Hand-over after the visit to a therapy hire firm

They rent equipment to families and special schools and want a motorised leg trainer for children. The child stays in its own wheelchair, whose footrests crowd the floor in front. The machine turns strapped-in feet, helps them or resists them, and stops and reverses on a spasm. The child has a handlebar and a display. If power fails, a helper must still be able to turn the legs free.

What they ask for, at 600 machines a year:
- At the crank: up to 60 rpm both ways, 10 N m continuous, 18 N m peak.
- Legs of up to 7 kg each, 250 N of push on a foot, 60 N sideways at the calf, 150 N down on the handlebar at any setting.
- Feet up to 190 mm long and 60 mm wide at the heel. No more than 135 mm between the foot supports, or the hips spread. Foot circle adjustable from a radius of 40 mm or less to at least 75 mm.
- Crank axis starting at 290 mm above the floor or lower, with at least 180 mm of height adjustment. Handlebar and display: at least 250 mm in height and 50 mm toward the child.
- Parked: 850 mm long, 500 mm wide, 950 mm high at most. Mass 24.4 kg; one person rolls it and lifts it over a kerb.
- 230 V, 120 W, class II, to IEC 60601-1, with a detachable cord ending in an IEC 60320 C17 connector.
- An hour a day for five years without greasing. It gets dropped settings, knocks in vans and disinfectant wipes between hirers. Straps must be changeable with hand tools.

They can pay a price that leaves us about 1,400 euros to make each one.

We have a general metal shop with welding and assembly, and regular suppliers for castings, forgings, plastics, rubber, textiles, coatings, electronics and standard drive parts.

## Design

**What loads the machine**

The chair carries the child, so the machine sees legs, hands and motor. The worst foot force comes from the smallest foot circle: 18 N m at a radius of 40 mm is 450 N, 1.8 times the 250 N that the customer names. I size the pedals for that. For the frame I take everything raised. 150 N at the handlebar's end, two 7 kg legs and the machine's own raised parts give about 290 N m at the wheel axle. A 450 N foot peak straight down, with nobody on the handlebar, would give about 340, and the stresses below leave room for that.

**One drive between the feet**

I could put an arm outside each foot. That needs two gear sets kept in step, or a cross shaft where the legs move, and the cost aim doesn't allow a second drive. One central arm with a crank on both ends of its shaft leaves the outside open for the feet. The price is width: cranks, bearings and gear must fit between the foot supports.

A motor laid across the machine is 156 mm long with its encoder, more than the 135 mm allowed there. It would have to sit back by the column and drive through a belt. I turn it lengthwise instead, inside the arm. A 65 mm motor fits a 75 x 2 mm tube, and a worm set with 32 mm centre distance turns the drive through the right angle. The covers are 82 mm wide over their flats. With 120 mm between the foot shells, 19 mm remains on each side for crank and pedal bearing.

The bought gear motor gives 1.7 N m at 480 rpm and 3 N m at peak. Through 8:1 at an efficiency of 0.75 that is 10.2 N m at 60 rpm, and 18 N m at the peak, which the supply can feed only below 20 rpm. A single-start worm of the same size would have a lead angle of 5.4 degrees and lock the legs when power fails. Four starts give atan(6/16) = 20.6 degrees, so the legs can turn the motor. Braking energy goes into a resistor on an aluminium saddle against the base tube, with a thermal cut-out in its lead.

The gear housing is milled 6061. Four M8 screws clamp the arm's wall on the motor flange, so the drive goes in and out as one unit. The crankshaft is C45 in two sealed 6003 bearings. At its 12 mm square, 450 N x 66 mm = 30 N m gives about 155 MPa across the corners, and below 180 with torsion added.

**Feet, hinges and straps**

Each pedal carrier slides on its flat crank to radii of 40, 50, 70 or 85 mm. A cone-point screw sits in a dimple and wedges the crank's bevelled edge into a vee. The foot hangs beside the bearing, so the bearing must take a tilting load: 450 x 60/16 + 225 = 1.9 kN on one row. A sealed double-row 3002 takes 2.7 kN static on each row and is only 13 mm wide.

The foot shell is 3 mm S355, laser cut, bent round the heel and welded to its sole. The pin would bend a bare 3 mm wall, so a 5 mm doubler ties it to the sole. At the doubler's 26.5 mm waist the two are 8 mm thick: 450 N x 50 mm over 283 mm³ is 80 MPa. The 3 mm sole carries more: I estimate 160 MPa at the toe strap's slot, still to be tested. Inside the lining there is 213 mm of length and 70 mm at the heel.

The calf support tilts 24 degrees each way on a PTFE-lined bush, which runs dry, beside a greased steel glide plate, and slides 38 mm along the shin. With 60 N at full height, the slotted rod carries 5.1 N m at the holder's mouth, or 92 MPa. Each strap runs right round limb and support, and its fixed end is held by a plate and two screws, so no glue carries a leg.

**A frame that telescopes without turning**

Round tubes would need a key at every slide. Flat oval tubes keep their own direction. From sleeve to column, stem and reach slide, each is 5 mm smaller than the one before. With 2 mm walls that leaves 0.5 mm a side, which a 0.4 mm PET liner fills to 0.1 mm of play. The liners snap into holes and can be replaced.

The column is 75 x 30 mm and leans at 59 degrees. Its weakest section is at the slots for catch and stop: about 260 N m over 3.0 cm³ is 87 MPa, in S355. The carriage travels 233 mm along it, which is 200 mm of height. A knob locks it, and a spring plunger catches a dropped carriage within 26 mm. The stem moves 340 mm, or 291 mm of height, and still overlaps the column by 115 mm at the top. A second plunger, beside the stem's stop slot, catches a dropped stem within 25 mm. At the stem's slots, about 100 N m over 2.3 cm³ is 43 MPa. The slide gives 60 mm of reach.

The column stands on a 110 x 5 mm cross tube that is also the electrical box. A 3 mm wall would save 2 kg, but the column's moment enters that wall locally; I estimate 160 MPa at 5 mm, still to be tested. A spine runs forward to a fixed foot, 610 mm ahead of the wheel axle. A foot that drew in by 150 mm would crowd the child's chair less, but the raised machine would tip too easily with it in. Two webbing ties with buckles are wound round the foot when parked, and hold the machine to the chair in use.

Cast base and arm pieces would need tools that I put at 100,000 euros. Over two years that is 83 euros a machine, so the frame is sawn, milled and welded tube. The console is different: a curved box with posts, ledges and key openings. There I accept two moulds and use PC-ABS.

The handlebar is 22 x 2 mm steel tube in a split aluminium clamp. 150 N at 0.19 m is 29 N m. Four M5 screws at 4 kN each, at a friction of 0.12, hold 42 N m. A pin limits the swing if it slips.

**Wiring, assembly and service**

A closed 24 V, 120 W medical supply and the motor board sit on a tray in the cross tube. The tray draws out of the right end by 210 mm, which brings every plug on it into the open. A coiled seven-core cable goes to the arm. The display's cable runs inside column, stem and slide, with a connector at each end. The red key breaks the stop relay's coil current, so a cut in that core also stops the motor.

We weld and coat the frame, snap in the liners, wire the tray and fit the wheels. The drive is built on the bench and pushed into the arm; covers, cranks and foot shells follow. The carriage goes on the column from below, then the column into its socket, and stem, slide and console last.

**Against the brief**

The model that follows still lacks the lighter frame, a stronger pedal bearing and the software, which hold up its release.

- Speed and torque: to be tested. By calculation it gives 10.2 N m at 60 rpm and 18 N m below 20 rpm, which leaves almost no margin if the gear's efficiency falls short of 0.75; then a stronger gear motor is needed. Whether 18 N m is wanted above 20 rpm must be asked. Turning free without power: the lead angle allows it, but the effort is to be tested. Help, resistance and reversal on a spasm: to be tested; their software isn't in the model yet.
- Foot push, legs and calf load: strength met except in the pedal bearing, by the stresses above, at most 180 MPa in C45 that yields at 305, with the sole, the cross tube's wall and the arm's weld to the 2 mm sleeve still to be tested. Fatigue at the crankshaft's square is to be worked out. Nothing brakes the wheels, and even with locked wheels 250 N against 411 N of machine and legs needs a friction of 0.6, so the two ties hold the foot to the chair. They must run nearly level, as a steep tie lifts the foot. Whether the machine stays put under the push is to be tested as well. Whether the carriage's knob holds against the foot push is to be tested too; if it slips, the plunger catches the carriage within 26 mm. If 60 N pulls outward at the calf during the 450 N peak, the pedal bearing sees 60 x 186/16 = 0.7 kN more: 450 x 60/16 + 225 + 698 = 2.6 kN against 2.7. At a radius of 35 mm it would be 2.9 kN, so 40 mm is the smallest. With the other leg's 69 N added to what the foot pushes against, 40 mm gives 2.9 kN too, so a stronger bearing is needed. That case is to be tested. At the same peak the arm screws need friction under their heads as well as at the flange, so their tightening to 20 N m matters.
- Handlebar, 150 N: strength met in column and stem, 87 and 43 MPa of 355, but still open in the cross tube's wall; whether the stem's hand-tightened knob holds its height under that load is to be tested. A slip would drop the handlebar toward the child's legs, so the plunger catches the stem within 25 mm. Stability holds at every setting: with everything raised I estimate 300 N to tip the empty machine. With the foot 150 mm further in it would tip at about 100 N, so the foot is fixed. Whether the chairs' footrests clear it is to be tested.
- Foot size, 213 and 70 mm inside for 190 and 60; gap, 120 mm of 135; foot circle, 40 to 85 mm for 40 to 75: met.
- Crank height, 260 to 460 mm (from 290, by 180); handlebar and display, 291 mm in height and 60 mm in reach (250 and 50): met, but the handlebar must be raised before the crank, to clear the calf supports. What range that leaves it must be worked out.
- Parked size: met, 748 x 450 x 834 mm of 850 x 500 x 950.
- Mass: missed. My sum is about 27.9 kg against 24.4. The cross tube alone is 5.1 kg. It must go to a 3 mm wall with a saddle plate under the column, and other tubes must get thinner too; stresses, tipping and the braking heat in the thinner wall are then to be worked out again. One person rolling it and lifting it over a kerb: to be tested.
- 120 W: probably missed at full load. The motor takes 24 V x 4.6 A = 110 W, and with a supply efficiency of 0.9 that is already 123 W from the mains. The customer must choose between a higher rating and a power cap that costs a few rpm at 10 N m.
- Class II and IEC 60601-1: to be tested. The C17 cord fits the C18 inlet.
- Five years' duty, wiping and knocks in vans: to be tested, above all the grease on the calf hinge's glide plate. Whether the 5 mm plunger pins survive a dropped setting needs a sum first. Straps: met, two screws each. The foam linings are glued and slower to renew.
- An empty foot shell spun right over by hand needs the carriage raised, or its calf support runs out of room. The support must be reshaped, or the customer asked whether that will do.
- Cost: not costed; it must be priced against 1,400 euros before release. The single drive, the tube frame and bought gearing serve it.

design.py (build123d, millimetres) builds the pieces and their assembly, and ends with product, the parts list, where each made piece names the folder of its shop programs. Its other words: bodies: what moves as one, the first standing still; joins: how the copies of a body hold; joints: a tree, each at 0 in the pose drawn; stops: copies that meet at the end of a range; couples: gears, screws, belts and cables; cables: drawn only; order: each copy with the way it comes from, and how far; show: about six seconds of the product at work; carries: the load of its use; yearly: how many are made in a year; spec: the ratings, loads, sizes and flows of such a product; drives: what moves each axis; tools: tool points with their payload; unit: two parts of one bought reducer or screw. Part 1 of 4:

FILE: design.py
"""Motorised leg trainer for children. x runs from the wheel axle toward the child, whose left is -y."""

import functools
import math

from build123d import *


# ---------------------------------------------------------------- sizes
PITCH = {3: 0.5, 4: 0.7, 5: 0.8, 6: 1, 8: 1.25}
TAP_DRILL = {3: 2.5, 4: 3.3, 5: 4.2, 6: 5, 8: 6.8}
CLEARANCE = {3: 3.4, 4: 4.5, 5: 5.5, 6: 6.6, 8: 9}
COUNTERSINK = {3: 6.8, 4: 9}
CLINCH = {3: (4.2, 6.3, 1.5), 4: (5.4, 7.9, 2)}  # self-clinching nuts: hole, body, height
DRILL_POINT = 118
LEAD_IN = 0.5

# Base
WHEEL_D, WHEEL_W, TRACK = 130, 26, 450
AXLE_Z = WHEEL_D / 2
REAR_D, REAR_LENGTH = 110, 396
REAR_WALL = 5  # it takes the column's 290 N m at 160 MPa, and spreads the braking heat
END_PLATE_D, END_PLATE_T, END_PLATE_Y = REAR_D - 2 * REAR_WALL - 0.5, 10, 197
END_SCREW_ANGLES = (200, 270, 340)
VENT_D, VENT_CIRCLE, VENT_ANGLES = 10, 32, (30, 70, 110, 150)
AXLE_D, AXLE_HEAD_D, AXLE_HEAD_T, AXLE_LENGTH, AXLE_THREAD = 10, 14, 3, 31.4, 11
INLET_Y, INLET_ANGLE, INLET_SCREWS, INLET_FLANGE, INLET_SPACER = -108, -15, 20, (49, 24, 3), (52, 26, 18)
INLET_CUTOUT, INLET_BOOT = (27.5, 20, 3), (22, 14, 26)  # the panel cut-out of a screw-on IEC 60320 C18 inlet; the boot over its terminals
SOCKET_ANGLE, SOCKET_SCREWS, SOCKET_FLANGE = 29, 15.5, (39, 22, 3)
SOCKET_HOLE, SOCKET_TAIL, SEAT_DEPTH = 19, 8, 1.6  # the hole passes the leads' plugs; inlet and socket sit on milled flats
WAY_D, CONSOLE_CABLE, GROMMET_LIP = 12, 4, 1.5  # the console cable's way into the column and out of the slide
LINK_D, LINK_LENGTH, LINK_IN_COLUMN, LINK_IN_SLIDE = 10, 55, 72, 128  # its two M8 connectors pass that way
TRAY_T, TRAY_W, TRAY_Z, TRAY_FLANGE_W, TRAY_FLANGE_H, TRAY_NECK = 2, 80, -20, 44, 21, 178
TRAY_SCREWS = [(x, -35) for x in (-14, 14)]
SUPPLY_Y, SUPPLY_SIZE = -45, (52, 104, 34)  # its mains end faces the tube's right end
TRAY_DRAW = 210  # drawn so far out of that end, the tray has all its plugs in the open
MAINS_LEAD, CLIP_W, CLIP_T, CLIP_LOOP, TUBE_CLIP_Y, TRAY_CLIP = 4, 8, 2, (7.5, 3.8), -165, (14, 18)  # a clip holds the lead ahead of each of its terminals
SUPPLY_SCREWS = [(x, y) for x in (-22.2, 22.2) for y in (-47.6, 47.6)]  # the 2 x 4 inch footprint
MOTOR_BOARD_Y, MOTOR_BOARD_SIZE, BOARD_T, STANDOFF_H = 100, (76, 124), 1.6, 8
MOTOR_BOARD_HOLES = [(x, y) for x in (-32, 32) for y in (-56, 56)]
MOTOR_BOARD_PLUGS = {"supply": (-19.5, -55), "motor": (9.25, -56), "sensors": (31, 40), "console": (-31, 40), "brake": (-12, 54)}
RESISTOR_Y, RESISTOR_SCREWS, RESISTOR_LEADS = -145, [(-19.85, -10.7), (19.85, 10.7)], 36
SADDLE, SADDLE_LOW, SADDLE_SCREWS = (50, 42, 12), -15, (-12, 12)  # it leads the resistor's heat into the rear tube's back
CUT_OUT_AT, CUT_OUT, CUT_OUT_STUD = (12, 21), (10, 8), 5  # the thermal cut-out on the saddle: across flats, height

# Flat oval tubes: width, height, wall. From sleeve to slide, each runs in the one before, on liners inside that one.
SLEEVE, COLUMN, STEM, SLIDE = (80, 35, 2), (75, 30, 2), (70, 25, 2), (65, 20, 2)
SPINE, FOOT = (65, 35, 2), (60, 30, 2)
LINER_T, LINER_SEAM, LINER_INSET, LINER_WINDOW = 0.4, 10, 0.5, 9  # the film is picked from 0.2 to 0.8 to leave 0.1 of play a side in the welded tube
EAR_W, EAR_H, EAR_HOLE, TUBE_LEAD_IN = 6, 1.8, 6.5, 1  # a liner's two ears stand across two holes of its tube; each inner tube's end is chamfered
EAR_ASIDE = LINER_SEAM / 2 - 1.5 * LINER_T
BOSS_D, BOSS_H, BOSS_HOLE, BOSS_SPIGOT = 16, 8, 12, 2
PAD_D, PAD_T = 6.6, 2.5
STOP_SLOT = 5  # width of the slots that end each telescope's travel
SPINE_Z, SPINE_START = 26, 0  # the spine's bottom wall laps under the rear tube as far as its lowest line, and its seam runs all round
FOOT_X, FOOT_LENGTH, FOOT_CAP = 610, 320, (66, 42)  # 150 further in, 100 N on the raised handlebar would tip the machine
SPINE_END = FOOT_X - (FOOT[0] - FOOT[1]) / 2  # the spine laps the foot tube's rounded edge, and is welded all round
TIE_W, TIE_ROLL, TIE_BUCKLE, TIE_Y = 25, 7, (30, 10, 28), 110  # the chair ties, wound round the foot tube

# Places along the column, from the point nearest the wheel axle
LEAN, COLUMN_OFFSET = 59, 28
SOCKET_START, SOCKET_LOCK, SOCKET_END = 31, 114, 145
COLUMN_START, COLUMN_END = 53.5, 690
SLEEVE_END, SLEEVE_LOCK, SLEEVE_STOP, CARRIAGE_TRAVEL = 345, 253, 180, 233  # the crank's axis rises from 260 to 460
SLEEVE_STOP_SIDE, CATCH, CATCH_PITCH, CATCHES, CATCH_PLAY = 17, (14, 6), 26, 9, 1  # the plunger catches a carriage that is let go within one pitch
PLUNGER_PIN, PLUNGER_STROKE = 5, 5
STEM_CATCH, STEM_CATCH_SIDE, STEM_CATCH_PITCH, STEM_CATCHES = 615, 14, 25, 14  # a second plunger catches the stem, beside its stop slot
STEM_START, STEM_LOCK, STEM_STOP, ELBOW, STEM_TRAVEL = 250, 647, 670, 712, 325
# Places along the stem's head, from the elbow
HEAD_LENGTH, HEAD_LOCK, SLIDE_END, REACH_TRAVEL = 135, 93, 200, 60
LOCK_D, LOCK_T, LOCK_NECK, LOCK_H = 36, 7, 14, 17
SLIDE_START, SLIDE_NUT = 8, (40, 44, 8.5)  # the knob draws the nut, and with it the slide, down on the head's floor
REACH_SLOT, NUT_TONGUE = 12, (20, 11.6, 1.5)  # the nut's tongue runs in the slide's slot and ends its travel
# Each liner runs in one piece from its tube's mouth, and those of column and head to past the end of the inner tube, drawn right out: from, to, its ears.
SOCKET_LINER, SLEEVE_LINER = (COLUMN_START + 2.5, SOCKET_END - LINER_INSET, 125), (SOCKET_END + LINER_INSET, SLEEVE_END - LINER_INSET, 265)
COLUMN_LINER, HEAD_LINER = (STEM_START + STEM_TRAVEL - 2, COLUMN_END - LINER_INSET, 650), (55, HEAD_LENGTH - LINER_INSET, 64)

# Carriage and drive; the drive's sizes count from the crank axis
CRANK_X, CRANK_Z, WORM_RISE = 400, 260, 32
ARM_D, ARM_WALL = 75, 2
ARM_WAY_D, ARM_SCREW_X, ARM_SCREW_ANGLES = 22, -62, (60, 120, 240, 300)
ARM_SCREW, ARM_SCREW_LENGTH = 8, 16  # they clamp the arm's wall on the motor flange, and so carry the drive
CHANNEL_W, CHANNEL_T, CHANNEL_FLOOR, CHANNEL_TOP, CHANNEL_END, CHANNEL_SOCKET_X = 48, 1.5, -50, -30, -88, 157
COVER_R, COVER_Y, COVER_T, COVER_SEAM = 104, 40, 1, 0.4
COVER_FLAT, COVER_CROWN, COVER_CORNER, COVER_HOLE, COVER_SCREWS = 46, 100, 14, 19, 17
COVER_NOTCH = [(-110, -20, 0), (-98, -20, 4.5), (-98, 2.5, 0), (-50, 32.5, 4.5), (-76, 60, 6), (-76, 76, 0)]  # round corners
CASE_BACK, CASE_FRONT, CASE_BOTTOM, CASE_TOP, CASE_Y, CASE_CORNER = -48, 44, -39, 54, 18, 14
CASE_FLANGE_T, CASE_FLANGE_Y, CASE_BORE = 8, 30, 60
CASE_SCREWS = [(y, z) for y in (-24.5, 24.5) for z in (-13, 13)]  # about the worm's axis
SENSOR_Y, SENSOR_TIP, SENSOR_PLUG = -10.5, 12, (6.5, 25, 4)  # its plug: across, long, thread
WORM_SHIM, CRANK_SHIM, END_FLOAT = (19, 26, 1), (25, 35, 0.5), 0.05  # DIN 988, picked at assembly to leave that float
LID_D, LID_T, LID_SPIGOT, LID_BOSS, LID_SCREW_R, LID_SCREW_ANGLES = 75, 5, 4, 48, 34, (20, 160, 235, 305)
BELL_D, BELL_LENGTH, BELL_BORE, BELL_SPIGOT, BELL_FLOOR = 70.6, 40, 22, 6 - WORM_SHIM[2] - END_FLOAT, 10
KEY_HOLE_D, KEY_HOLE_AT, KEY_ANGLE = 6, 23, 45  # the hex key's way to the coupling
MOTOR_D, MOTOR_LENGTH, MOTOR_PILOT, MOTOR_SCREW_R, MOTOR_SHAFT = 65, 140, 25, 25, 8
FLAT_R, FLAT_LENGTH = 3.5, 11  # flats for the coupling's set screws
CRANK_BEARING, WORM_BEARING = (17, 35, 10, 22.8), (10, 26, 8, 15.1)  # 6003 and 6000, sealed: bore, outside, width, inner ring
PEDAL_BEARING = (15, 32, 13, 20.4)
# The ring that turns against its load is pressed, and the other slides in between shoulders.
CRANK_JOURNAL, WORM_JOURNAL, PEDAL_JOURNAL = CRANK_BEARING[0] + 0.01, WORM_BEARING[0] + 0.01, PEDAL_BEARING[0] - 0.01  # m5, m6, g6
CRANK_SEAT, WORM_SEAT, PEDAL_SEAT = CRANK_BEARING[1] + 0.02, WORM_BEARING[1] + 0.02, PEDAL_BEARING[1] - 0.02  # H7, H7, N7
# The worm set is bought: a hardened, ground worm and a throated bronze wheel, in line contact at 210 MPa rated and 280 at the peak.
# Its lead angle of 20.6 degrees lets the legs drive the motor up to a friction of 0.35.
MODULE, WHEEL_TEETH, WORM_STARTS, GEAR_D = 1.5, 32, 4, 52
WORM_PITCH_D = 2 * WORM_RISE - MODULE * WHEEL_TEETH
WORM_HALF, WORM_TAIL, WORM_REAR_SEAT, WORM_FRONT_SEAT, WORM_SHANK = 13, -62, -34, 30, 12.2
GEAR_HALF, GEAR_BORE, GEAR_HUB, SHAFT_COLLAR, KEY_W, KEY_LENGTH, KEY_Z, MAGNET_D = 7, 18, 28, 22, 6, 18, 3, 4
KEY_IN_SHAFT, KEY_IN_HUB = 3.5, 2.8  # the keyways' depths to DIN 6885, for shafts over 17 to 22
BEARING_Y = CASE_Y - LID_SPIGOT

# Cranks and pedal carriers
CRANK_Y, CRANK_ANGLE, CRANK_LENGTH, CRANK_W, CRANK_T, CRANK_HUB_T = 44, 4, 135, 25, 8, 11.5
CRANK_TAIL, CRANK_CORNER, CRANK_SLIT, CRANK_BOLT_X = 20, 5, 3, -13
SQUARE, SQUARE_LENGTH, CRANK_RECESS_D, CRANK_RECESS = 12, 9, 19, 2
CARRIER_T, CARRIER_R, CARRIER_LENGTH, CARRIER_LOW, CARRIER_HIGH, CARRIER_PLAY = 15, 20, 60, -2, 22, 0.2
CRANK_BEVEL, DIMPLE, TICK = 1.5, (4.2, 2, 2), (1, 12, 0.3)  # the screw's cone sits in a dimple and wedges the bevelled edge into the carrier's vee
PIN_ASIDE, PEDAL_RADII = 31, (40, 50, 70, 85)  # at 35 the pedal bearing could see 2.9 kN against 2.7
PIN_OUTS = [round(math.sqrt(radius**2 - PIN_ASIDE**2), 1) for radius in PEDAL_RADII]
PIN_OUT = PIN_OUTS[-1]
CRANK_STEP, CRANK_STOP_PIN = PIN_OUTS[0] + CARRIER_LOW, PIN_OUT + CARRIER_HIGH + 1.5

# Foot shells: x toward the toe, y up from the pedal pin, z outward from the tall wall
SHELL_GAP, SHELL_W, WALL_T, SOLE_T, SHELL_T, SHELL_TILT = 120, 101, 3, 3, 2, {-1: 54.5, 1: 57}
TOE, HEEL, SOLE, WALL_TOP, HEEL_TOP, HEEL_R, WALL_SHOULDER, RIM_END = 118, -102, -66, 38, 15, 28, -50, -42
PIN_SPIGOT, PIN_COLLAR, PIN_END, LINING = 12, 19, 2.2, 4
DOUBLER_T, DOUBLER_BACK, DOUBLER_FRONT, DOUBLER_TOP, DOUBLER_WAIST, DOUBLER_HEEL = 5, -10.5, 16, 14, -22, -30  # under the lining it ties the pedal pin to the sole
BEAD = 3  # the leg of the fillet welds round it
STRAP_T, STRAP_W, TOE_STRAP_X, INSTEP_STRAP_X = 2, 46, 52, -53
STRAP_SLOT, TOE_SLOT_Z, INSTEP_SLOT_Z = (50, 6), 11, 27
HOOK_W, HOOK_T, SOLE_HOOK = 46, 1.5, (46, 96)  # the tape is sewn on each strap's fixed end, and the free end closes on it
STRAP_PLATE, STRAP_SCREWS, STRAP_PLATE_Z = (44, 12, 1.5), (-12, 12), 37  # two screws clamp the fixed end under a plate
FIXED_Y, FREE_Y = SOLE - STRAP_T / 2, SOLE - HOOK_T - 1.5 * STRAP_T
# Centre lines of the straps from the fixed end: across the shell, height, bend radius. The slack webbing lies alike on both sides
TOE_STRAP = [(SOLE_HOOK[1], FIXED_Y, 0), (TOE_SLOT_Z, FIXED_Y, 3), (TOE_SLOT_Z, -40, 20), (30, -17, 25), (80, -17, 25), (103.5, -40, 20), (103.5, FREE_Y, 3), (52, FREE_Y, 4), (78, -104, 0)]
INSTEP_STRAP = [(SOLE_HOOK[1], FIXED_Y, 0), (INSTEP_SLOT_Z, FIXED_Y, 3), (INSTEP_SLOT_Z, 62, 25), (103.5, 62, 25), (103.5, FREE_Y, 3), (SOLE_HOOK[0], FREE_Y, 0)]
# Calf guides: places count along the shin from the pivot
CALF_PIVOT, CALF_TILT, CALF_SWING, CALF_HEIGHT, CALF_RANGE = (-35, 16), 22, 24, {-1: 135, 1: 148}, (132, 170)  # the ends of both ranges
HOLDER, HOLDER_CORNER, HOLDER_END, HOLDER_LOCK, HOLDER_STOP = (18, 11, 2), 2.5, 85, 52, 78
HOLDER_START, SWING_STOP_ALONG, SWING_STOP_D, FRICTION_T = -28, 24, 6, 1.2  # the holder's tail swings between two pins
PIVOT_BUSH, PIVOT_PLAY, WAVE_GAP = (8, 10, 10), 0.04, 0.8  # the holder's dry bush runs on a sleeve, whose length sets the wave washer's pressure
GLIDE_W, GUARD_T, GUARD_BEND, GUARD_SINK = 45, 2, 3, 2  # a guard is the hinge's second cheek; it parts it from the ankle, and the lining runs over it
PIVOT_NUT, PIVOT_NUT_HOLE = (18, 2), 8  # the flange of the nut that is welded into the guard: across, thick
PIVOT_NUT_Z = WALL_T + FRICTION_T + HOLDER[1] + WAVE_GAP
GUARD_Z = PIVOT_NUT_Z + PIVOT_NUT[1]
RAMP_FOOT, RAMP_TOP, SWING_STOP_THREAD = 27, 11, 6
ROD_W, ROD_T, ROD_BELOW, ROD_ABOVE, ROD_SLOT, ROD_SCREWS = 13.2, 6, 124, 26, 4, (-20, 20)
CUFF_H, CUFF_FLAT, CUFF_R, CUFF_BEND, CUFF_WING, CUFF_CORNER, CUFF_PAD = 80, 15, 46, 40, 25, 22, 5
CALF_STRAP_W, CALF_LOOP = 55, [(76, 78, 25), (20, 108, 60), (-68, 96, 22)]

# Handlebar and console
BAR_D, BAR_WALL, BAR_HALF, BAR_REACH, BAR_BEND, BAR_GAP, BAR_TILT = 22, 2, 185, 178, 60, 70, 14
BAR_KNEE, BAR_SWEEP = 40, 8  # both horns alike
GRIP_D, GRIP_START = 31, 27
BAR_PIN_D, BAR_PIN_TIP, BAR_GROOVE, BAR_SWING = 6, 13.5, (29, 6.4), 76.5  # the pin runs in the cap's groove and stops on the block
CLAMP_X, CLAMP_RISE, CLAMP_W, CLAMP_R, CLAMP_SPLIT = 152, 20, 50, 21, 0.5
CLAMP_SCREWS = [(y, z) for y in (-17, 17) for z in (-15, 15)]
CLAMP_BOLTS, CLAMP_SEAT = [(19, y) for y in (-15, 15)], 7  # bolts beside the bore, not under it
CLAMP_FOOT, BOLT_SLEEVE = 35, 12  # welded-in sleeves keep the bolts from crushing the slide
CONSOLE_LEAN, CONSOLE_RISE, CONSOLE_BACK, CONSOLE_FRONT, CONSOLE_WALL = 28, 26, 30, 42, 2.5
CONSOLE_SIDE, CONSOLE_SIDE_R, CONSOLE_TOP = (52, -3), 80, 103  # centre and radius of the side arcs; height of the crown
FRONT_CROWN, BACK_CROWN, CONSOLE_EDGE, PANEL_INSET, PANEL_T = 4, 4.5, 7, 10.5, 0.5
LIP = (1.1, 2.5)
PLATE_SIZE, PLATE_T, CONSOLE_WAY = (100, 76), 3, 18
PLATE_SCREWS = [(x, y) for x in (-42, 42) for y in (-30, 26)]
SCREEN = (115, 85)
WINDOW, WINDOW_T, LEDGE, LEDGE_T = (119, 88), 2, (122, 91), 1.5
DISPLAY, DISPLAY_FEET = (144, 104, 7.5), (6, 2.5)
SOFT_KEY, SOFT_KEY_Y, SOFT_KEY_STEM, STOP_KEY_D, FOOT_KEY = (23, 20), 47.5, 12, 30, (23, 9)
SOFT_KEYS = [(-46, 1), (-17, 1), (-46, -1), (-17, -1), (17, -1), (46, -1)]
STOP_KEY_AT, FOOT_KEY_AT, KEY_PROUD, KEY_PLAY = (90, -4), (85, -38), 2, 0.2
KEY_FLANGE, KEY_LEGS, KEY_SKIRT, SWITCH_H, STOP_SWITCH_H = 1.5, 8, 16, 5, 2.5
CONSOLE_BOARD_Z, CONSOLE_BOARD_BODY, CONSOLE_BOARD_WINGS = 25.4, (146, 134), (206, -46, 30)
CONSOLE_BOARD_HOLES = [(x, y) for x in (-67, 67) for y in (-61, 61)] + [(-95, 22), (95, 22)]
DISPLAY_SCREWS = [(x, y) for x in (-66, 66) for y in (-44, 44)]
CONSOLE_SCREWS, WELL_TOP, CONSOLE_PLUG, DISPLAY_PLUG = [(-86, -57), (86, -57), (-92, 48), (92, 48)], 24, (0, -10), (-90, -10)

sin, cos, tan = (lambda a, f=f: f(math.radians(a)) for f in (math.sin, math.cos, math.tan))
COLUMN_ORIGIN = Vector(-COLUMN_OFFSET * sin(LEAN), 0, AXLE_Z + COLUMN_OFFSET * cos(LEAN))
COLUMN_WAY = Vector(cos(LEAN), 0, sin(LEAN))
ARM_ORIGIN = COLUMN_ORIGIN + COLUMN_WAY * ((CRANK_Z + WORM_RISE - COLUMN_ORIGIN.Z) / sin(LEAN))
ARM_REACH = CRANK_X - ARM_ORIGIN.X
BOTTOM = (Align.CENTER, Align.CENTER, Align.MIN)
TOP = (Align.CENTER, Align.CENTER, Align.MAX)


# ---------------------------------------------------------------- shared sketches and features
def at(origin, z=(0, 0, 1), x=None):
    """A place with its z, and if need be its x, along the given ways."""
    return Plane(origin, x_dir=x, z_dir=z).location


def polar(radius, angle):
    return radius * cos(angle), radius * sin(angle)


def oval(size, hollow=True, plane=Plane.XY):
    """Section of a flat oval tube."""
    width, height, wall = size
    with BuildSketch(plane) as section:
        SlotOverall(width, height)
        if hollow:
            SlotOverall(width - 2 * wall, height - 2 * wall, mode=Mode.SUBTRACT)
    return section.sketch


def half_section(points):
    """Half the section of a turned piece about z, from its (radius, z) corners."""
    with BuildSketch(Plane.XZ) as section:
        Polygon(*points, align=None)
    return section.sketch.faces()[0]


def on_edge(size, z):
    """The place on a flat oval tube's rounded left edge, 45 degrees round toward its back."""
    width, height, _ = size
    return at(((height - width) / 2 - height / 2 * cos(45), height / 2 * sin(45), z), (-1, 1, 0))


def under(size, z, x=0):
    """The place on a flat oval tube's lower or front face."""
    return at((x, -size[1] / 2, z), (0, -1, 0), (0, 0, 1))


def stop_slot(size, screw, first, last, x=0, width=STOP_SLOT):
    """The slot in the lower or front face whose ends meet a screw at first and at last."""
    with BuildSketch(Plane(under(size, (first + last) / 2, x))) as slot:
        SlotOverall(abs(last - first) + screw, width)
    return slot.sketch


def liner(tube, span, windows):
    """A sleeve of glide film as it lies in a flat oval tube, with its seam on the lower or front face. Squeezed, it goes in at the mouth and springs open,
    with its ears in the tube's holes; the inner tube then locks it. windows: (place, side) for the screws and pads that pass it."""
    (width, height, wall), (start, end, ears) = tube, span
    face = wall - height / 2
    with BuildPart() as film:
        extrude(oval((width - 2 * wall, height - 2 * wall, LINER_T), plane=Plane.XY.offset(start)), end - start)
        with Locations((0, 0, start)):
            Box(LINER_SEAM, height, end - start, align=(Align.CENTER, Align.MAX, Align.MIN), mode=Mode.SUBTRACT)
        for s in (-1, 1):
            ear = [(s * (LINER_SEAM / 2 + 1), face + LINER_T / 2, 0), (s * EAR_ASIDE, face + LINER_T / 2, 1.5 * LINER_T), (s * EAR_ASIDE, face - EAR_H, 0)]
            extrude(band(ear, LINER_T, Plane.XY.offset(ears)), EAR_W / 2, both=True)
        for place, side in windows:
            with Locations(place):
                Box(side, side, 6 * wall, mode=Mode.SUBTRACT)
    return film.part


def ear_holes(tube, span):
    return [under(tube, span[2], s * EAR_ASIDE) for s in (-1, 1)]


LINERS = {"Socket liner": (SLEEVE, SOCKET_LINER, [(on_edge(SLEEVE, SOCKET_LOCK), LINER_WINDOW)]),
          "Sleeve liner": (SLEEVE, SLEEVE_LINER, [(on_edge(SLEEVE, SLEEVE_LOCK), LINER_WINDOW), (under(SLEEVE, SLEEVE_STOP, SLEEVE_STOP_SIDE), CLEARANCE[5])]),
          "Column liner": (COLUMN, COLUMN_LINER, [(on_edge(COLUMN, STEM_LOCK), LINER_WINDOW), (under(COLUMN, STEM_CATCH, STEM_CATCH_SIDE), LINER_WINDOW)]),
          "Head liner": (STEM, HEAD_LINER, [])}


def make_socket_liner():
    return liner(*LINERS["Socket liner"])


def make_sleeve_liner():
    return liner(*LINERS["Sleeve liner"])


def make_column_liner():
    return liner(*LINERS["Column liner"])


def make_head_liner():
    return liner(*LINERS["Head liner"])


def blind(diameter, depth, thread=None):
    """A drilled hole down from z = 0 with the drill's point; thread: (size, depth) of its tapped part."""
    mouth = [(thread[0] / 2, 0), (thread[0] / 2, -thread[1]), (diameter / 2, -thread[1])] if thread else [(diameter / 2, 0)]
    with BuildPart() as hole:
        revolve(half_section([(0, 0), *mouth, (diameter / 2, -depth), (0, -depth - diameter / 2 / tan(DRILL_POINT / 2))]), Axis.Z)
    return hole.part


def tapped(size, depth):
    """A blind tapped hole, drilled 3 deeper than its thread."""
    return blind(TAP_DRILL[size], depth + 3, (size, depth))


def turns(corners):
    """For each inner corner (x, y, radius) of a line: the angle it turns to the left, and where its arc starts and ends."""
    found = []
    for before, (x, y, radius), after in zip(corners, corners[1:], corners[2:]):
        corner = Vector(x, y)
        way_in, way_out = (corner - Vector(*before[:2])).normalized(), (Vector(*after[:2]) - corner).normalized()
        angle = math.degrees(math.atan2(way_in.cross(way_out).Z, way_in.dot(way_out)))
        back = radius * tan(abs(angle) / 2)
        found.append((angle, corner - way_in * back, corner + way_out * back, way_in, way_out))
    return found


def band(corners, thickness, plane=Plane.XY):
    """Section of a bent strip from its centre line."""
    bends = turns(corners)
    with BuildSketch(plane) as section:
        with BuildLine():
            rims = []
            for side in (thickness / 2, -thickness / 2):
                left = lambda way: Vector(-way.Y, way.X) * side
                first = point = Vector(*corners[0][:2]) + left(bends[0][3])
                for _, start, end, way_in, way_out in bends:
                    Line(point, start + left(way_in))
                    TangentArc(start + left(way_in), point := end + left(way_out), tangent=way_in)
                Line(point, last := Vector(*corners[-1][:2]) + left(bends[-1][4]))
                rims.append((first, last))
            for one, other in zip(*rims):
                Line(one, other)
        make_face()
    return section.sketch


def outline(corners, plane=Plane.XY):
    """A closed sketch through corners (x, y, radius)."""
    with BuildSketch(plane) as shape:
        Polygon(*[c[:2] for c in corners], align=None)
        for x, y, radius in corners:
            if radius:
                fillet(shape.vertices().sort_by_distance((x, y))[0], radius)
    return shape.sketch


def on_rear_tube(y, angle, depth=0):
    """The place on the rear tube's skin, or that far under it; its x runs along the tube."""
    x, z = polar(REAR_D / 2 - depth, angle)
    return at((x, y, z), (x, 0, z), (0, 1, 0))


# ---------------------------------------------------------------- base
END_SCREW_PLACES = [on_rear_tube(s * (END_PLATE_Y - END_PLATE_T / 2), a) for s in (-1, 1) for a in END_SCREW_ANGLES]
SADDLE_SCREW_PLACES = [on_rear_tube(RESISTOR_Y + y, 180) for y in SADDLE_SCREWS]
CLIP_SCREW_PLACE = on_rear_tube(TUBE_CLIP_Y, INLET_ANGLE)
INLET_SEAT, SOCKET_SEAT = on_rear_tube(INLET_Y, INLET_ANGLE, SEAT_DEPTH), on_rear_tube(0, SOCKET_ANGLE, SEAT_DEPTH)
REAR_SEATS = [(INLET_SEAT, INLET_SPACER[0] + 1, INLET_SCREWS), (SOCKET_SEAT, SOCKET_FLANGE[0] + 1, SOCKET_SCREWS)]  # place, length, screws


def inlet_cutout(plane=Plane.XY):
    with BuildSketch(plane) as cutout:
        RectangleRounded(*INLET_CUTOUT)
    return cutout.sketch


def make_rear_tube():
    with BuildPart() as tube:
        with BuildSketch(Plane.XZ):
            Circle(REAR_D / 2)
            Circle(REAR_D / 2 - REAR_WALL, mode=Mode.SUBTRACT)
        extrude(amount=REAR_LENGTH / 2, both=True)
        with Locations(on_rear_tube(0, 90)):
            Hole(WAY_D / 2, 2 * REAR_WALL)
        with Locations(*END_SCREW_PLACES, *SADDLE_SCREW_PLACES):
            Hole(CLEARANCE[4] / 2, 2 * REAR_WALL)
        with Locations(CLIP_SCREW_PLACE):
            Hole(3 / 2, 2 * REAR_WALL)  # M3
        for place, length, screws in REAR_SEATS:
            with Locations(place):
                Box(length, REAR_D / 2, REAR_WALL, align=BOTTOM, mode=Mode.SUBTRACT)
                with Locations((-screws, 0), (screws, 0)):
                    Hole(3 / 2, 2 * REAR_WALL)  # M3
        extrude(inlet_cutout(Plane(INLET_SEAT)), -2 * REAR_WALL, mode=Mode.SUBTRACT)
        with Locations(SOCKET_SEAT):
            Hole(SOCKET_HOLE / 2, 2 * REAR_WALL)
    return tube.part


def make_spine():
    with BuildPart() as spine:
        extrude(oval(SPINE, plane=Plane.XY.offset(SPINE_START)), SPINE_END - SPINE_START)
        with Locations(at((0, AXLE_Z - SPINE_Z, 0), (1, 0, 0))):
            Hole(REAR_D / 2, SPINE[0])
        with Locations(at((0, 0, SPINE_END), (1, 0, 0))):
            Hole(FOOT[1] / 2, SPINE[0])
    return spine.part


def make_column_socket():
    with BuildPart() as socket:
        extrude(oval(SLEEVE, plane=Plane.XY.offset(SOCKET_START)), SOCKET_END - SOCKET_START)
        with Locations(at((0, -COLUMN_OFFSET, 0), (1, 0, 0))):
            Hole(REAR_D / 2, SLEEVE[0])
        with Locations(on_edge(SLEEVE, SOCKET_LOCK)):
            Hole(BOSS_HOLE / 2, 6)
        with Locations(*ear_holes(SLEEVE, SOCKET_LINER)):
            Hole(EAR_HOLE / 2, 5)
    return socket.part


BOSS_OUTSIDE = [(BOSS_D / 2 - 1, BOSS_H), (BOSS_D / 2, BOSS_H - 1), (BOSS_D / 2, 0), (BOSS_HOLE / 2 - 0.1, 0), (BOSS_HOLE / 2 - 0.1, -BOSS_SPIGOT)]


def make_screw_boss():
    with BuildPart() as boss:
        revolve(half_section([(0, BOSS_H), *BOSS_OUTSIDE, (0, -BOSS_SPIGOT)]), Axis.Z)
        Hole(8 / 2)  # M8
    return boss.part


END_PLATE_TAPS = [at((*polar(END_PLATE_D / 2, a), END_PLATE_T / 2), (*polar(1, a), 0)) for a in END_SCREW_ANGLES]
END_PLATE_THREAD = 9


def end_plate_blank():
    with BuildSketch() as blank:
        Circle(END_PLATE_D / 2)
        with Locations(*[polar(VENT_CIRCLE, a) for a in VENT_ANGLES]):
            Circle(VENT_D / 2, mode=Mode.SUBTRACT)
    return blank.sketch


def make_end_plate():
    with BuildPart() as plate:
        extrude(end_plate_blank(), END_PLATE_T)
        Hole(AXLE_D / 2)
        with Locations(*[(x, y, END_PLATE_T) for x, y in TRAY_SCREWS]):
            CounterSinkHole(CLEARANCE[4] / 2, COUNTERSINK[4] / 2, counter_sink_angle=90)
        with Locations(*END_PLATE_TAPS):
            add(tapped(4, END_PLATE_THREAD), mode=Mode.SUBTRACT)
    return plate.part


AXLE_PRESS, AXLE_RUN = AXLE_D + 0.04, AXLE_D - 0.1
AXLE_OUTSIDE = [(AXLE_RUN / 2 - LEAD_IN, AXLE_LENGTH), (AXLE_RUN / 2, AXLE_LENGTH - LEAD_IN), (AXLE_RUN / 2, END_PLATE_T + 1), (AXLE_PRESS / 2, END_PLATE_T),
                (AXLE_PRESS / 2, 0), (AXLE_HEAD_D / 2, 0), (AXLE_HEAD_D / 2, -AXLE_HEAD_T)]


def make_wheel_axle():
    with BuildPart() as axle:
        revolve(half_section([(0, AXLE_LENGTH), *AXLE_OUTSIDE, (0, -AXLE_HEAD_T)]), Axis.Z)
        with Locations((0, 0, AXLE_LENGTH)):
            add(tapped(5, AXLE_THREAD), mode=Mode.SUBTRACT)
    return axle.part


HUB_CAP_R, HUB_CAP_BARB = 9.5, 0.35


def make_wheel():
    r, w, cap = WHEEL_D / 2, WHEEL_W, HUB_CAP_R
    with BuildPart() as wheel:
        revolve(outline([(AXLE_D / 2, 0, 0), (12, 0, 0), (12, 18, 2), (r - 11, 18, 2), (r - 11, 0, 0), (r, 0, 4), (r, w, 5), (r - 8, w, 1), (r - 10, w - 3, 0),
                         (r - 12, w - 1, 1), (cap, w - 1, 0), (cap, w - 5, 0), (cap + 0.5, w - 5, 0), (cap + 0.5, 19, 0), (AXLE_D / 2, 19, 0)], Plane.XZ), Axis.Z)
        with BuildSketch(Plane.XY.offset(3)):
            with PolarLocations((r + 1) / 2, 8):
                Rectangle(r - 21, 2.5)  # spokes
        extrude(amount=16)
    return wheel.part


def make_hub_cap():
    r = HUB_CAP_R
    with BuildPart() as cap:
        revolve(outline([(0, 0, 0), (r, 0, 0.8), (r, -5, 0), (r + HUB_CAP_BARB, -5, 0), (r - 0.2, -6.6, 0), (r - 0.8, -6.6, 0), (r - 0.8, -1.2, 0), (0, -1.2, 0)], Plane.XZ), Axis.Z)
        with Locations((0, 0, -1.2)):
            with PolarLocations(r, 6):
                Box(3, 2, 6, align=TOP, mode=Mode.SUBTRACT)
    return cap.part


TRAY_HALF = END_PLATE_Y - END_PLATE_T
TRAY_LINE = [(s * (TRAY_HALF - TRAY_T / 2), z, r) for s, z, r in ((-1, -TRAY_FLANGE_H, 0), (-1, -TRAY_T / 2, 1.5 * TRAY_T), (1, -TRAY_T / 2, 1.5 * TRAY_T), (1, -TRAY_FLANGE_H, 0))]
SUPPLY_HOLES = [(x, SUPPLY_Y + y) for x, y in SUPPLY_SCREWS]
STANDOFF_HOLES, STANDOFF_D = [(x, MOTOR_BOARD_Y + y) for x, y in MOTOR_BOARD_HOLES], 4.2
TRAY_ENDS = [at((x, s * TRAY_HALF, z - TRAY_Z), (0, s, 0)) for s in (-1, 1) for x, z in TRAY_SCREWS]


def make_supply_tray():
    with BuildPart() as tray:
        extrude(band(TRAY_LINE, TRAY_T, Plane.YZ), TRAY_FLANGE_W / 2, both=True)
        Box(TRAY_W, 2 * TRAY_NECK, TRAY_T, align=TOP)
        for places, diameter in ((SUPPLY_HOLES, CLEARANCE[3]), (STANDOFF_HOLES, STANDOFF_D)):
            with Locations(*places):
                Hole(diameter / 2, 2 * TRAY_T)
        with Locations(TRAY_CLIP):
            Hole(3 / 2, 2 * TRAY_T)  # M3
        with Locations(*TRAY_ENDS):
            Hole(CLINCH[4][0] / 2, 2 * TRAY_T)
    return tray.part


def make_power_supply():
    with BuildPart() as supply:
        Box(*SUPPLY_SIZE, align=BOTTOM)
        fillet(supply.edges().filter_by(Axis.Z), 3)
        with Locations(*SUPPLY_SCREWS):
            Hole(3 / 2, 6)
    return supply.part


def motor_board_outline():
    with BuildSketch() as board:
        RectangleRounded(*MOTOR_BOARD_SIZE, 2)
    return board.sketch


def make_motor_board():
    with BuildPart() as board:
        extrude(motor_board_outline(), BOARD_T)
        with Locations(*MOTOR_BOARD_HOLES):
            Hole(3.2 / 2)
    return board.part


def make_brake_resistor():
    with BuildPart() as resistor:
        Box(49, 28, 2, align=BOTTOM)
        Box(49, 14.2, 14.8, align=BOTTOM)
        chamfer(resistor.edges().filter_by(Axis.X).group_by(Axis.Z)[-1], 3)
        with Locations(at((0, 0, 7.4), (1, 0, 0))):
            Cylinder(1, 2 * RESISTOR_LEADS)
        with Locations(*RESISTOR_SCREWS):
            Hole(3.2 / 2, 3)
    return resistor.part


def saddle_section(plane=Plane.XY):
    """A segment of the rear tube's bore; its flat lies at y = 0."""
    bore, (_, width, height) = REAR_D / 2 - REAR_WALL, SADDLE
    with BuildSketch(plane) as section:
        with Locations((0, bore - height)):
            Circle(bore)
        with Locations((SADDLE_LOW, 0)):
            Rectangle(width, height + 1, align=(Align.MIN, Align.MAX), mode=Mode.INTERSECT)
    return section.sketch


def make_resistor_saddle():
    """Both faces go on with thermal paste."""
    with BuildPart() as saddle:
        extrude(saddle_section(Plane.YZ), SADDLE[0] / 2, both=True)
        with Locations(*RESISTOR_SCREWS):
            Hole(3 / 2)  # M3
        with Locations(*[(x, 0) for x in SADDLE_SCREWS], CUT_OUT_AT):
            Hole(4 / 2)  # M4
    return saddle.part


LUG_T, LUG_LENGTH = 0.8, 16


def make_heat_sensor():
    with BuildPart() as sensor:
        Cylinder(3.2, LUG_T, align=BOTTOM)
        Box(LUG_LENGTH, 3.6, LUG_T, align=(Align.MIN, Align.CENTER, Align.MIN))
        with Locations((LUG_LENGTH, 0)):
            Box(10, 3.6, 3.2, align=(Align.MAX, Align.CENTER, Align.MIN))
        Hole(3.2 / 2)
    return sensor.part


def make_thermal_cut_out():
    """Its two leads leave at the top."""
    with BuildPart() as switch:
        with BuildSketch():
            RegularPolygon(CUT_OUT[0] / 2, 6, major_radius=False)
        extrude(amount=CUT_OUT[1])
        Cylinder(4 / 2, CUT_OUT_STUD, align=TOP)
    return switch.part


def make_cable_clip():
    """The screw's axis is z, and the lead runs through the loop along x."""
    (aside, rise), half = CLIP_LOOP, CLIP_W / 2
    loop = MAINS_LEAD / 2 + 1.2
    with BuildPart() as clip:
        with BuildSketch(Plane.YZ):
            Polygon((-half, 0), (half, 0), (aside, rise - loop + 0.1), (aside, CLIP_T), (-half, CLIP_T), align=None)
            with Locations(CLIP_LOOP):
                Circle(loop)
                Circle(MAINS_LEAD / 2, mode=Mode.SUBTRACT)
        extrude(amount=half, both=True)
        Hole(CLEARANCE[3] / 2)
    return clip.part


def make_grommet(wall):
    """The wall's outside is z = 0."""
    bore, neck, lip = CONSOLE_CABLE / 2, WAY_D / 2, GROMMET_LIP
    with BuildPart() as grommet:
        revolve(half_section([(bore, lip), (neck + lip, lip), (neck + lip, 0), (neck, 0), (neck, -wall), (neck + lip, -wall), (neck, -wall - lip), (bore, -wall - lip)]), Axis.Z)
    return grommet.part


def make_link_connector():
    """Plug and socket, screwed together."""
    with BuildPart() as connector:
        Cylinder(LINK_D / 2, LINK_LENGTH, align=BOTTOM)
        chamfer(connector.edges().filter_by(GeomType.CIRCLE), 2)
    return connector.part


def inlet_spacer_outline(plane=Plane.XY):
    with BuildSketch(plane) as rim:
        RectangleRounded(*INLET_SPACER[:2], 4)
    return rim.sketch


def make_inlet_spacer():
    """It holds the inlet's body outside the tube, with the live pins 8 from any steel."""
    with BuildPart() as spacer:
        extrude(inlet_spacer_outline(), INLET_SPACER[2])
        extrude(inlet_cutout(), INLET_SPACER[2], mode=Mode.SUBTRACT)
        with Locations((-INLET_SCREWS, 0), (INLET_SCREWS, 0)):
            Hole(CLEARANCE[3] / 2)
    return spacer.part


def make_mains_inlet():
    """IEC 60320 C18: the flange stands on z = 0, with the body and the terminals' boot behind it."""
    width, height, corner = INLET_CUTOUT
    floor = INLET_FLANGE[2] - 17
    with BuildPart() as inlet:
        with BuildSketch():
            RectangleRounded(*INLET_FLANGE[:2], 4)
        extrude(amount=INLET_FLANGE[2])
        with BuildSketch():
            RectangleRounded(width - 0.5, height - 0.5, corner)
        extrude(amount=floor - 2)
        with BuildSketch():
            RectangleRounded(*INLET_BOOT[:2], corner)
        extrude(amount=-INLET_BOOT[2])
        extrude(outline([(-12.2, -8.2, 1), (12.2, -8.2, 1), (12.2, 3.5, 1), (7.5, 8.2, 1), (-7.5, 8.2, 1), (-12.2, 3.5, 1)], Plane.XY.offset(floor)), 17, mode=Mode.SUBTRACT)
        with Locations((-7, -2, floor), (7, -2, floor)):
            Box(2, 4, 15, align=BOTTOM)
        with Locations((-INLET_SCREWS, 0), (INLET_SCREWS, 0)):
            Hole(CLEARANCE[3] / 2, 4)
    return inlet.part


SOCKET_NOSE, SOCKET_TAIL_D, PLUG_GRIP, DRIVE_PLUG = (19, 13), 12, 0.04, (15, 10, 5)


def make_panel_socket():
    with BuildPart() as socket:
        with BuildSketch():
            RectangleRounded(*SOCKET_FLANGE[:2], 3)
        extrude(amount=SOCKET_FLANGE[2])
        with BuildSketch():
            RectangleRounded(*SOCKET_NOSE, 2)
        extrude(amount=16)
        Cylinder(SOCKET_TAIL_D / 2, SOCKET_TAIL, align=TOP)
        with Locations((-SOCKET_SCREWS, 0), (SOCKET_SCREWS, 0)):
            Hole(CLEARANCE[3] / 2, 4)
    return socket.part


def make_drive_plug():
    """It ends the leads of motor, encoder and index sensor, and goes on the back of the socket under the arm."""
    diameter, length, mouth = DRIVE_PLUG
    with BuildPart() as plug:
        Cylinder(diameter / 2, length, align=TOP)
        Hole((SOCKET_TAIL_D - PLUG_GRIP) / 2, mouth)
    return plug.part


PLUG_HOOD, PLUG_LENGTH, PLUG_SEAM, PLUG_LATCH, LATCH_WINDOW = (23, 17, 39), 59, 27, (10, 22), (8, 2)


def make_cable_plug():
    width, height, top = PLUG_HOOD
    foot = SOCKET_FLANGE[2]
    with BuildPart() as plug:
        with BuildSketch(Plane.XY.offset(foot)):
            RectangleRounded(width, height, 2.5)
        extrude(amount=top - foot)
        with BuildSketch(Plane.XY.offset(foot)):
            RectangleRounded(*[size - PLUG_GRIP for size in SOCKET_NOSE], 2)
        extrude(amount=13.5, mode=Mode.SUBTRACT)
        with BuildSketch(Plane.XY.offset(PLUG_SEAM)):  # the seam between hood and cable clamp
            Rectangle(width, height)
            RectangleRounded(width - 1.2, height - 1.2, 1.9, mode=Mode.SUBTRACT)
        extrude(amount=0.8, mode=Mode.SUBTRACT)
        for s in (-1, 1):  # the latches, with their windows and finger ribs
            with Locations((s * width / 2, 0, foot + 2)):
                Box(1.6, PLUG_LATCH[0], PLUG_LATCH[1] - 2, align=BOTTOM)
                with Locations(*[(0, 0, z) for z in (11, 14, 17)]):
                    Box(2.8, PLUG_LATCH[0], 1.5, align=BOTTOM)
                with Locations((0, 0, 3)):
                    Box(2, *LATCH_WINDOW, align=BOTTOM, mode=Mode.SUBTRACT)
    return plug.part


def make_plug_boot():
    with BuildPart() as boot:
        Cone(5.5, 4.5, PLUG_LENGTH - PLUG_HOOD[2], align=BOTTOM)
    return boot.part


CATCH_STARTS = [SLEEVE_STOP - CATCH_PLAY + k * CATCH_PITCH for k in range(CATCHES)]  # where the plunger's pin comes to rest


def make_column():
    with BuildPart() as column:
        extrude(oval(COLUMN, plane=Plane.XY.offset(COLUMN_START)), COLUMN_END - COLUMN_START)
        chamfer(column.faces().sort_by(Axis.Z)[0].outer_wire().edges(), TUBE_LEAD_IN)
        extrude(stop_slot(COLUMN, 4, SLEEVE_STOP, SLEEVE_STOP + CARRIAGE_TRAVEL, SLEEVE_STOP_SIDE), -5, mode=Mode.SUBTRACT)
        for start in CATCH_STARTS:
            extrude(stop_slot(COLUMN, PLUNGER_PIN, start, start + CATCH[0] - PLUNGER_PIN, width=CATCH[1]), -5, mode=Mode.SUBTRACT)
        with Locations(on_edge(COLUMN, STEM_LOCK), under(COLUMN, STEM_CATCH, STEM_CATCH_SIDE)):
            Hole(BOSS_HOLE / 2, 6)
        with Locations(under(COLUMN, STEM_STOP)):
            Hole(4 / 2, 5)  # M4 for the stop screw, which is only sheared and goes in with thread locker
        with Locations(*ear_holes(COLUMN, COLUMN_LINER)):
            Hole(EAR_HOLE / 2, 5)
    return column.part


# ---------------------------------------------------------------- front foot
def make_foot_tube():
    with BuildPart() as tube:
        extrude(oval(FOOT), FOOT_LENGTH / 2, both=True)
    return tube.part


def make_chair_tie():
    """As it is wound round the foot tube when parked, with its buckle on top."""
    width, height, _ = FOOT
    with BuildPart() as tie:
        extrude(oval((width + 2 * TIE_ROLL, height + 2 * TIE_ROLL, TIE_ROLL)), TIE_W / 2, both=True)
        with Locations((0, height / 2 + TIE_ROLL, 0)):
            Box(*TIE_BUCKLE, align=(Align.CENTER, Align.MIN, Align.CENTER))
    return tie.part


def make_foot_cap():
    width, height, wall = FOOT
    with BuildPart() as cap:
        with BuildSketch():
            with Locations((0, FOOT_CAP[1] / 2 - SPINE_Z)):
                SlotOverall(*FOOT_CAP)
        extrude(amount=9)
        fillet(cap.edges().group_by(Axis.Z)[-1], 3)
        extrude(oval((width - 2 * wall + 0.6, height - 2 * wall + 0.6, 3)), -15)
    return cap.part


# ---------------------------------------------------------------- carriage
def make_sleeve():
    with BuildPart() as sleeve:
        extrude(oval(SLEEVE, plane=Plane.XY.offset(SOCKET_END)), SLEEVE_END - SOCKET_END)
        with Locations(on_edge(SLEEVE, SLEEVE_LOCK), under(SLEEVE, SLEEVE_STOP)):
            Hole(BOSS_HOLE / 2, 6)
        with Locations(under(SLEEVE, SLEEVE_STOP, SLEEVE_STOP_SIDE)):
            Hole(4 / 2, 5)  # M4 for the stop screw, as in the column
        with Locations(*ear_holes(SLEEVE, SLEEVE_LINER)):
            Hole(EAR_HOLE / 2, 5)
    return sleeve.part


ARM_SCREW_PLACES = [at((0, *polar(ARM_D / 2, a)), (0, *polar(1, a))) for a in ARM_SCREW_ANGLES]
ARM_WAY_X = CHANNEL_SOCKET_X - ARM_ORIGIN.X

def make_arm():
    """x counts from the column's axis."""
    with BuildPart() as arm:
        with BuildSketch(Plane.YZ):
            Circle(ARM_D / 2)
            Circle(ARM_D / 2 - ARM_WALL, mode=Mode.SUBTRACT)
        extrude(amount=ARM_REACH, both=True)
        split(bisect_by=Plane.YZ.offset(ARM_REACH + CASE_BACK), keep=Keep.BOTTOM)
        along_column = Plane((0, 0, 0), (0, 1, 0), COLUMN_WAY)
        split(bisect_by=Plane((0, 0, 0), z_dir=-along_column.y_dir))
        extrude(oval(SLEEVE, False, along_column), ARM_D, both=True, mode=Mode.SUBTRACT)
        with Locations((ARM_WAY_X, 0, -ARM_D / 2)):
            Hole(ARM_WAY_D / 2, 8)
        with Locations(*[Pos(ARM_REACH + ARM_SCREW_X) * place for place in ARM_SCREW_PLACES]):
            Hole(CLEARANCE[ARM_SCREW] / 2, 5)
    return arm.part


def make_arm_grommet():
    """As it lies in the arm's wall; x counts from the cable way."""
    outer, inner, neck = ARM_D / 2, ARM_D / 2 - ARM_WALL, ARM_WAY_D / 2
    with BuildPart() as grommet:
        for radius, start, end in ((neck + GROMMET_LIP, outer + 1, outer), (neck, outer, inner), (neck + GROMMET_LIP, inner, inner - 1)):
            with BuildPart():
                with BuildSketch(Plane.YZ):
                    Circle(start)
                    Circle(end, mode=Mode.SUBTRACT)
                extrude(amount=ARM_WAY_D, both=True)
                Cylinder(radius, ARM_D, align=TOP, mode=Mode.INTERSECT)
        Hole(neck - 2, ARM_D)
    return grommet.part


def sleeve_face(z):
    """x of the sleeve's front face at a height above the arm's axis."""
    return SLEEVE[1] / 2 / sin(LEAN) + z / tan(LEAN)


CHANNEL_LINE = [(s * (CHANNEL_W - CHANNEL_T) / 2, z, r) for s, z, r in ((-1, CHANNEL_TOP, 0), (-1, CHANNEL_FLOOR + CHANNEL_T / 2, 1.5 * CHANNEL_T),
                                                                       (1, CHANNEL_FLOOR + CHANNEL_T / 2, 1.5 * CHANNEL_T), (1, CHANNEL_TOP, 0))]
CHANNEL_KNEE = CHANNEL_FLOOR + 2 * CHANNEL_T


def make_cable_channel():
    start = sleeve_face(CHANNEL_KNEE)
    with BuildPart() as channel:
        extrude(band(CHANNEL_LINE, CHANNEL_T, Plane.YZ.offset(start)), ARM_REACH + CHANNEL_END - start, dir=(1, 0, 0))
        with BuildSketch(Plane.XZ):
            Polygon((start, CHANNEL_KNEE), (sleeve_face(CHANNEL_TOP), CHANNEL_TOP), (start, CHANNEL_TOP), align=None)
        extrude(amount=CHANNEL_W, both=True, mode=Mode.SUBTRACT)
        with Locations((ARM_WAY_X, 0, CHANNEL_FLOOR)):
            Hole(SOCKET_HOLE / 2, 3)
            with Locations((0, -SOCKET_SCREWS), (0, SOCKET_SCREWS)):
                Hole(CLINCH[3][0] / 2, 3)
    return channel.part


def cover_line(out=0):
    """The dome's inside from the axis to the rim, or a line that far outside it: ends of flat, crown, corner and skirt as (radius, z)."""
    slope = math.degrees(math.asin((COVER_R - COVER_FLAT - COVER_CORNER) / (COVER_CROWN - COVER_CORNER)))
    return [(COVER_FLAT, -out), (COVER_FLAT + (COVER_CROWN + out) * sin(slope), COVER_CROWN - (COVER_CROWN + out) * cos(slope)),
            (COVER_R + out, COVER_CROWN - (COVER_CROWN - COVER_CORNER) * cos(slope)), (COVER_R + out, COVER_Y - COVER_SEAM)]


def cover_notch(side):
    """The cut round arm and channel; side 1 is the right cover."""
    return [(x, side * z, r) for x, z, r in [*COVER_NOTCH, (COVER_NOTCH[0][0], COVER_NOTCH[-1][1], 0)]]


def cover(side):
    with BuildPart() as dome:
        with BuildSketch(Plane.XZ):
            with BuildLine():
                for out in (0, COVER_T):
                    flat, crown, corner, rim = cover_line(out)
                    Line((COVER_HOLE / 2, -out), flat)
                    RadiusArc(flat, crown, -COVER_CROWN - out)
                    RadiusArc(crown, corner, -COVER_CORNER - out)
                    Line(corner, rim)
                Line((COVER_HOLE / 2, 0), (COVER_HOLE / 2, -COVER_T))
                Line(cover_line()[-1], rim)
            make_face()
        revolve(axis=Axis.Z)
        extrude(outline(cover_notch(side)), COVER_Y, both=True, mode=Mode.SUBTRACT)
        with Locations((-COVER_SCREWS, 0), (COVER_SCREWS, 0)):
            Hole(CLEARANCE[4] / 2, 3)
    return dome.part


def make_cover_left():
    return cover(-1)


def make_cover_right():
    return cover(1)


LID_SCREWS = [polar(LID_SCREW_R, a) for a in LID_SCREW_ANGLES]
LID_THREAD, WORM_BORE_END, WORM_RELIEF = 9, WORM_FRONT_SEAT + WORM_BEARING[2], (18, 2)
CASE_OUTLINE = [(CASE_BACK, CASE_BOTTOM, 0), (CASE_FRONT, CASE_BOTTOM, CASE_CORNER), (CASE_FRONT, CASE_TOP, 4), (CASE_BACK, CASE_TOP, 0)]


def make_gear_housing():
    with BuildPart() as housing:
        extrude(outline(CASE_OUTLINE, Plane.XZ), CASE_Y, both=True)
        with Locations((CASE_BACK, 0, CASE_BOTTOM)):
            Box(CASE_FLANGE_T, 2 * CASE_FLANGE_Y, CASE_TOP - CASE_BOTTOM, align=(Align.MIN, Align.CENTER, Align.MIN))
        for side in (-1, 1):
            with Locations(at((0, side * CASE_Y, 0), (0, side, 0))):
                CounterSinkHole(CASE_BORE / 2, CASE_BORE / 2 + LEAD_IN, CASE_Y, 90)
            with Locations(*[at((x, side * CASE_Y, z), (0, side, 0)) for x, z in LID_SCREWS]):
                add(tapped(4, LID_THREAD), mode=Mode.SUBTRACT)
        with Locations(at((CASE_BACK, 0, WORM_RISE), (-1, 0, 0))):
            CounterSinkHole(WORM_SEAT / 2, WORM_SEAT / 2 + LEAD_IN, WORM_BORE_END - CASE_BACK, 90)
            Hole(WORM_RELIEF[0] / 2, WORM_BORE_END - CASE_BACK + WORM_RELIEF[1])
        with Locations(*[at((CASE_BACK, y, WORM_RISE + z), (-1, 0, 0)) for y, z in CASE_SCREWS]):
            Hole(CLEARANCE[5] / 2, CASE_FLANGE_T + 1)
        with Locations((0, SENSOR_Y, CASE_BOTTOM)):
            Hole(5 / 2, 15)  # M5 x 0.5 for the index sensor
        with Locations((0, 0, CASE_TOP)):
            Hole(6 / 2, CASE_TOP - WORM_RISE)  # M6, where the grease goes in over the worm
    return housing.part


LID_TOP, LID_SEAT, LID_FIT, COVER_THREAD = COVER_Y - CASE_Y, CRANK_BEARING[2] - LID_SPIGOT + CRANK_SHIM[2] + END_FLOAT / 2, CASE_BORE / 2 - 0.02, 9
LID_OUTER_SIDE = [(LID_BOSS / 2 - LEAD_IN, LID_TOP), (LID_BOSS / 2, LID_TOP - LEAD_IN), (LID_BOSS / 2, LID_T), (LID_D / 2, LID_T), (LID_D / 2, 0)]
LID_INNER_SIDE = [(LID_FIT - LEAD_IN, -LID_SPIGOT), (LID_FIT, LEAD_IN - LID_SPIGOT), (LID_FIT, 0), (LID_D / 2, 0)]
LID_INSIDE = [(CRANK_SEAT / 2 + LEAD_IN, -LID_SPIGOT), (CRANK_SEAT / 2, LEAD_IN - LID_SPIGOT), (CRANK_SEAT / 2, LID_SEAT), (15, LID_SEAT), (15, LID_SEAT + 1), (9, LID_SEAT + 1)]


def make_bearing_lid():
    with BuildPart() as lid:
        revolve(half_section([*LID_OUTER_SIDE, *LID_INNER_SIDE[-2::-1], *LID_INSIDE, (LID_INSIDE[-1][0], LID_TOP)]), Axis.Z)
        with Locations(*LID_SCREWS):
            Hole(CLEARANCE[4] / 2, LID_T + 1)
        with Locations((-COVER_SCREWS, 0, LID_TOP), (COVER_SCREWS, 0, LID_TOP)):
            add(tapped(4, COVER_THREAD), mode=Mode.SUBTRACT)
    return lid.part


BELL_FIT, BELL_THREAD, ARM_THREAD, BELL_RECESS = WORM_SEAT / 2 - 0.02, 14, ARM_SCREW_LENGTH, 9.5
BELL_OUTSIDE = [(BELL_FIT - LEAD_IN, BELL_SPIGOT), (BELL_FIT, BELL_SPIGOT - LEAD_IN), (BELL_FIT, 0), (BELL_D / 2, 0), (BELL_D / 2, 1 - BELL_LENGTH), (BELL_D / 2 - 1, -BELL_LENGTH)]
BELL_INSIDE = [(MOTOR_PILOT / 2 + LEAD_IN, -BELL_LENGTH), (MOTOR_PILOT / 2, LEAD_IN - BELL_LENGTH), (MOTOR_PILOT / 2, 3 - BELL_LENGTH), (BELL_BORE / 2, 3 - BELL_LENGTH)]
MOTOR_SCREWS = [polar(MOTOR_SCREW_R, a) for a in range(0, 360, 90)]
BELL_TAPS = [at((*polar(BELL_D / 2, a), ARM_SCREW_X - CASE_BACK), (*polar(1, a), 0)) for a in ARM_SCREW_ANGLES]
BELL_KEY_HOLE = at((*polar(BELL_D / 2, KEY_ANGLE), -KEY_HOLE_AT), (*polar(1, KEY_ANGLE), 0))


def make_motor_flange():
    """z runs along the worm from the gear housing's back."""
    with BuildPart() as bell:
        revolve(half_section([*BELL_OUTSIDE, *BELL_INSIDE, (BELL_BORE / 2, BELL_SPIGOT)]), Axis.Z)
        with Locations(*MOTOR_SCREWS):
            CounterBoreHole(CLEARANCE[5] / 2, BELL_RECESS / 2, BELL_LENGTH - BELL_FLOOR, BELL_LENGTH)
        with Locations(*CASE_SCREWS):
            add(tapped(5, BELL_THREAD), mode=Mode.SUBTRACT)
        with Locations(*BELL_TAPS):
            add(tapped(ARM_SCREW, ARM_THREAD), mode=Mode.SUBTRACT)
        with Locations(BELL_KEY_HOLE):
            Hole(KEY_HOLE_D / 2, BELL_D / 2 - 5)
    return bell.part


ENCODER, PLANET_CARRIER, PLANET_CARRIER_Z, MOTOR_TIP, MOTOR_BORE = (45, 16), (40, 20), -28, 23, 42


def make_motor_stator():
    """The case of gearhead, motor and encoder."""
    with BuildPart() as motor:
        Cylinder(MOTOR_D / 2, MOTOR_LENGTH, align=TOP)
        chamfer(motor.edges().filter_by(GeomType.CIRCLE), 1.5)
        Cylinder(MOTOR_PILOT / 2 - 0.02, 2, align=BOTTOM)
        with Locations((0, 0, -MOTOR_LENGTH)):
            Cylinder(ENCODER[0] / 2, ENCODER[1], align=TOP)
        Hole(MOTOR_SHAFT / 2 + 0.03, MOTOR_BORE + 6)
        with Locations((0, 0, PLANET_CARRIER_Z)):
            Cylinder(PLANET_CARRIER[0] / 2 + 0.5, PLANET_CARRIER[1] + 4, mode=Mode.SUBTRACT)
        with Locations(*MOTOR_SCREWS):
            Hole(5 / 2, 12)
    return motor.part
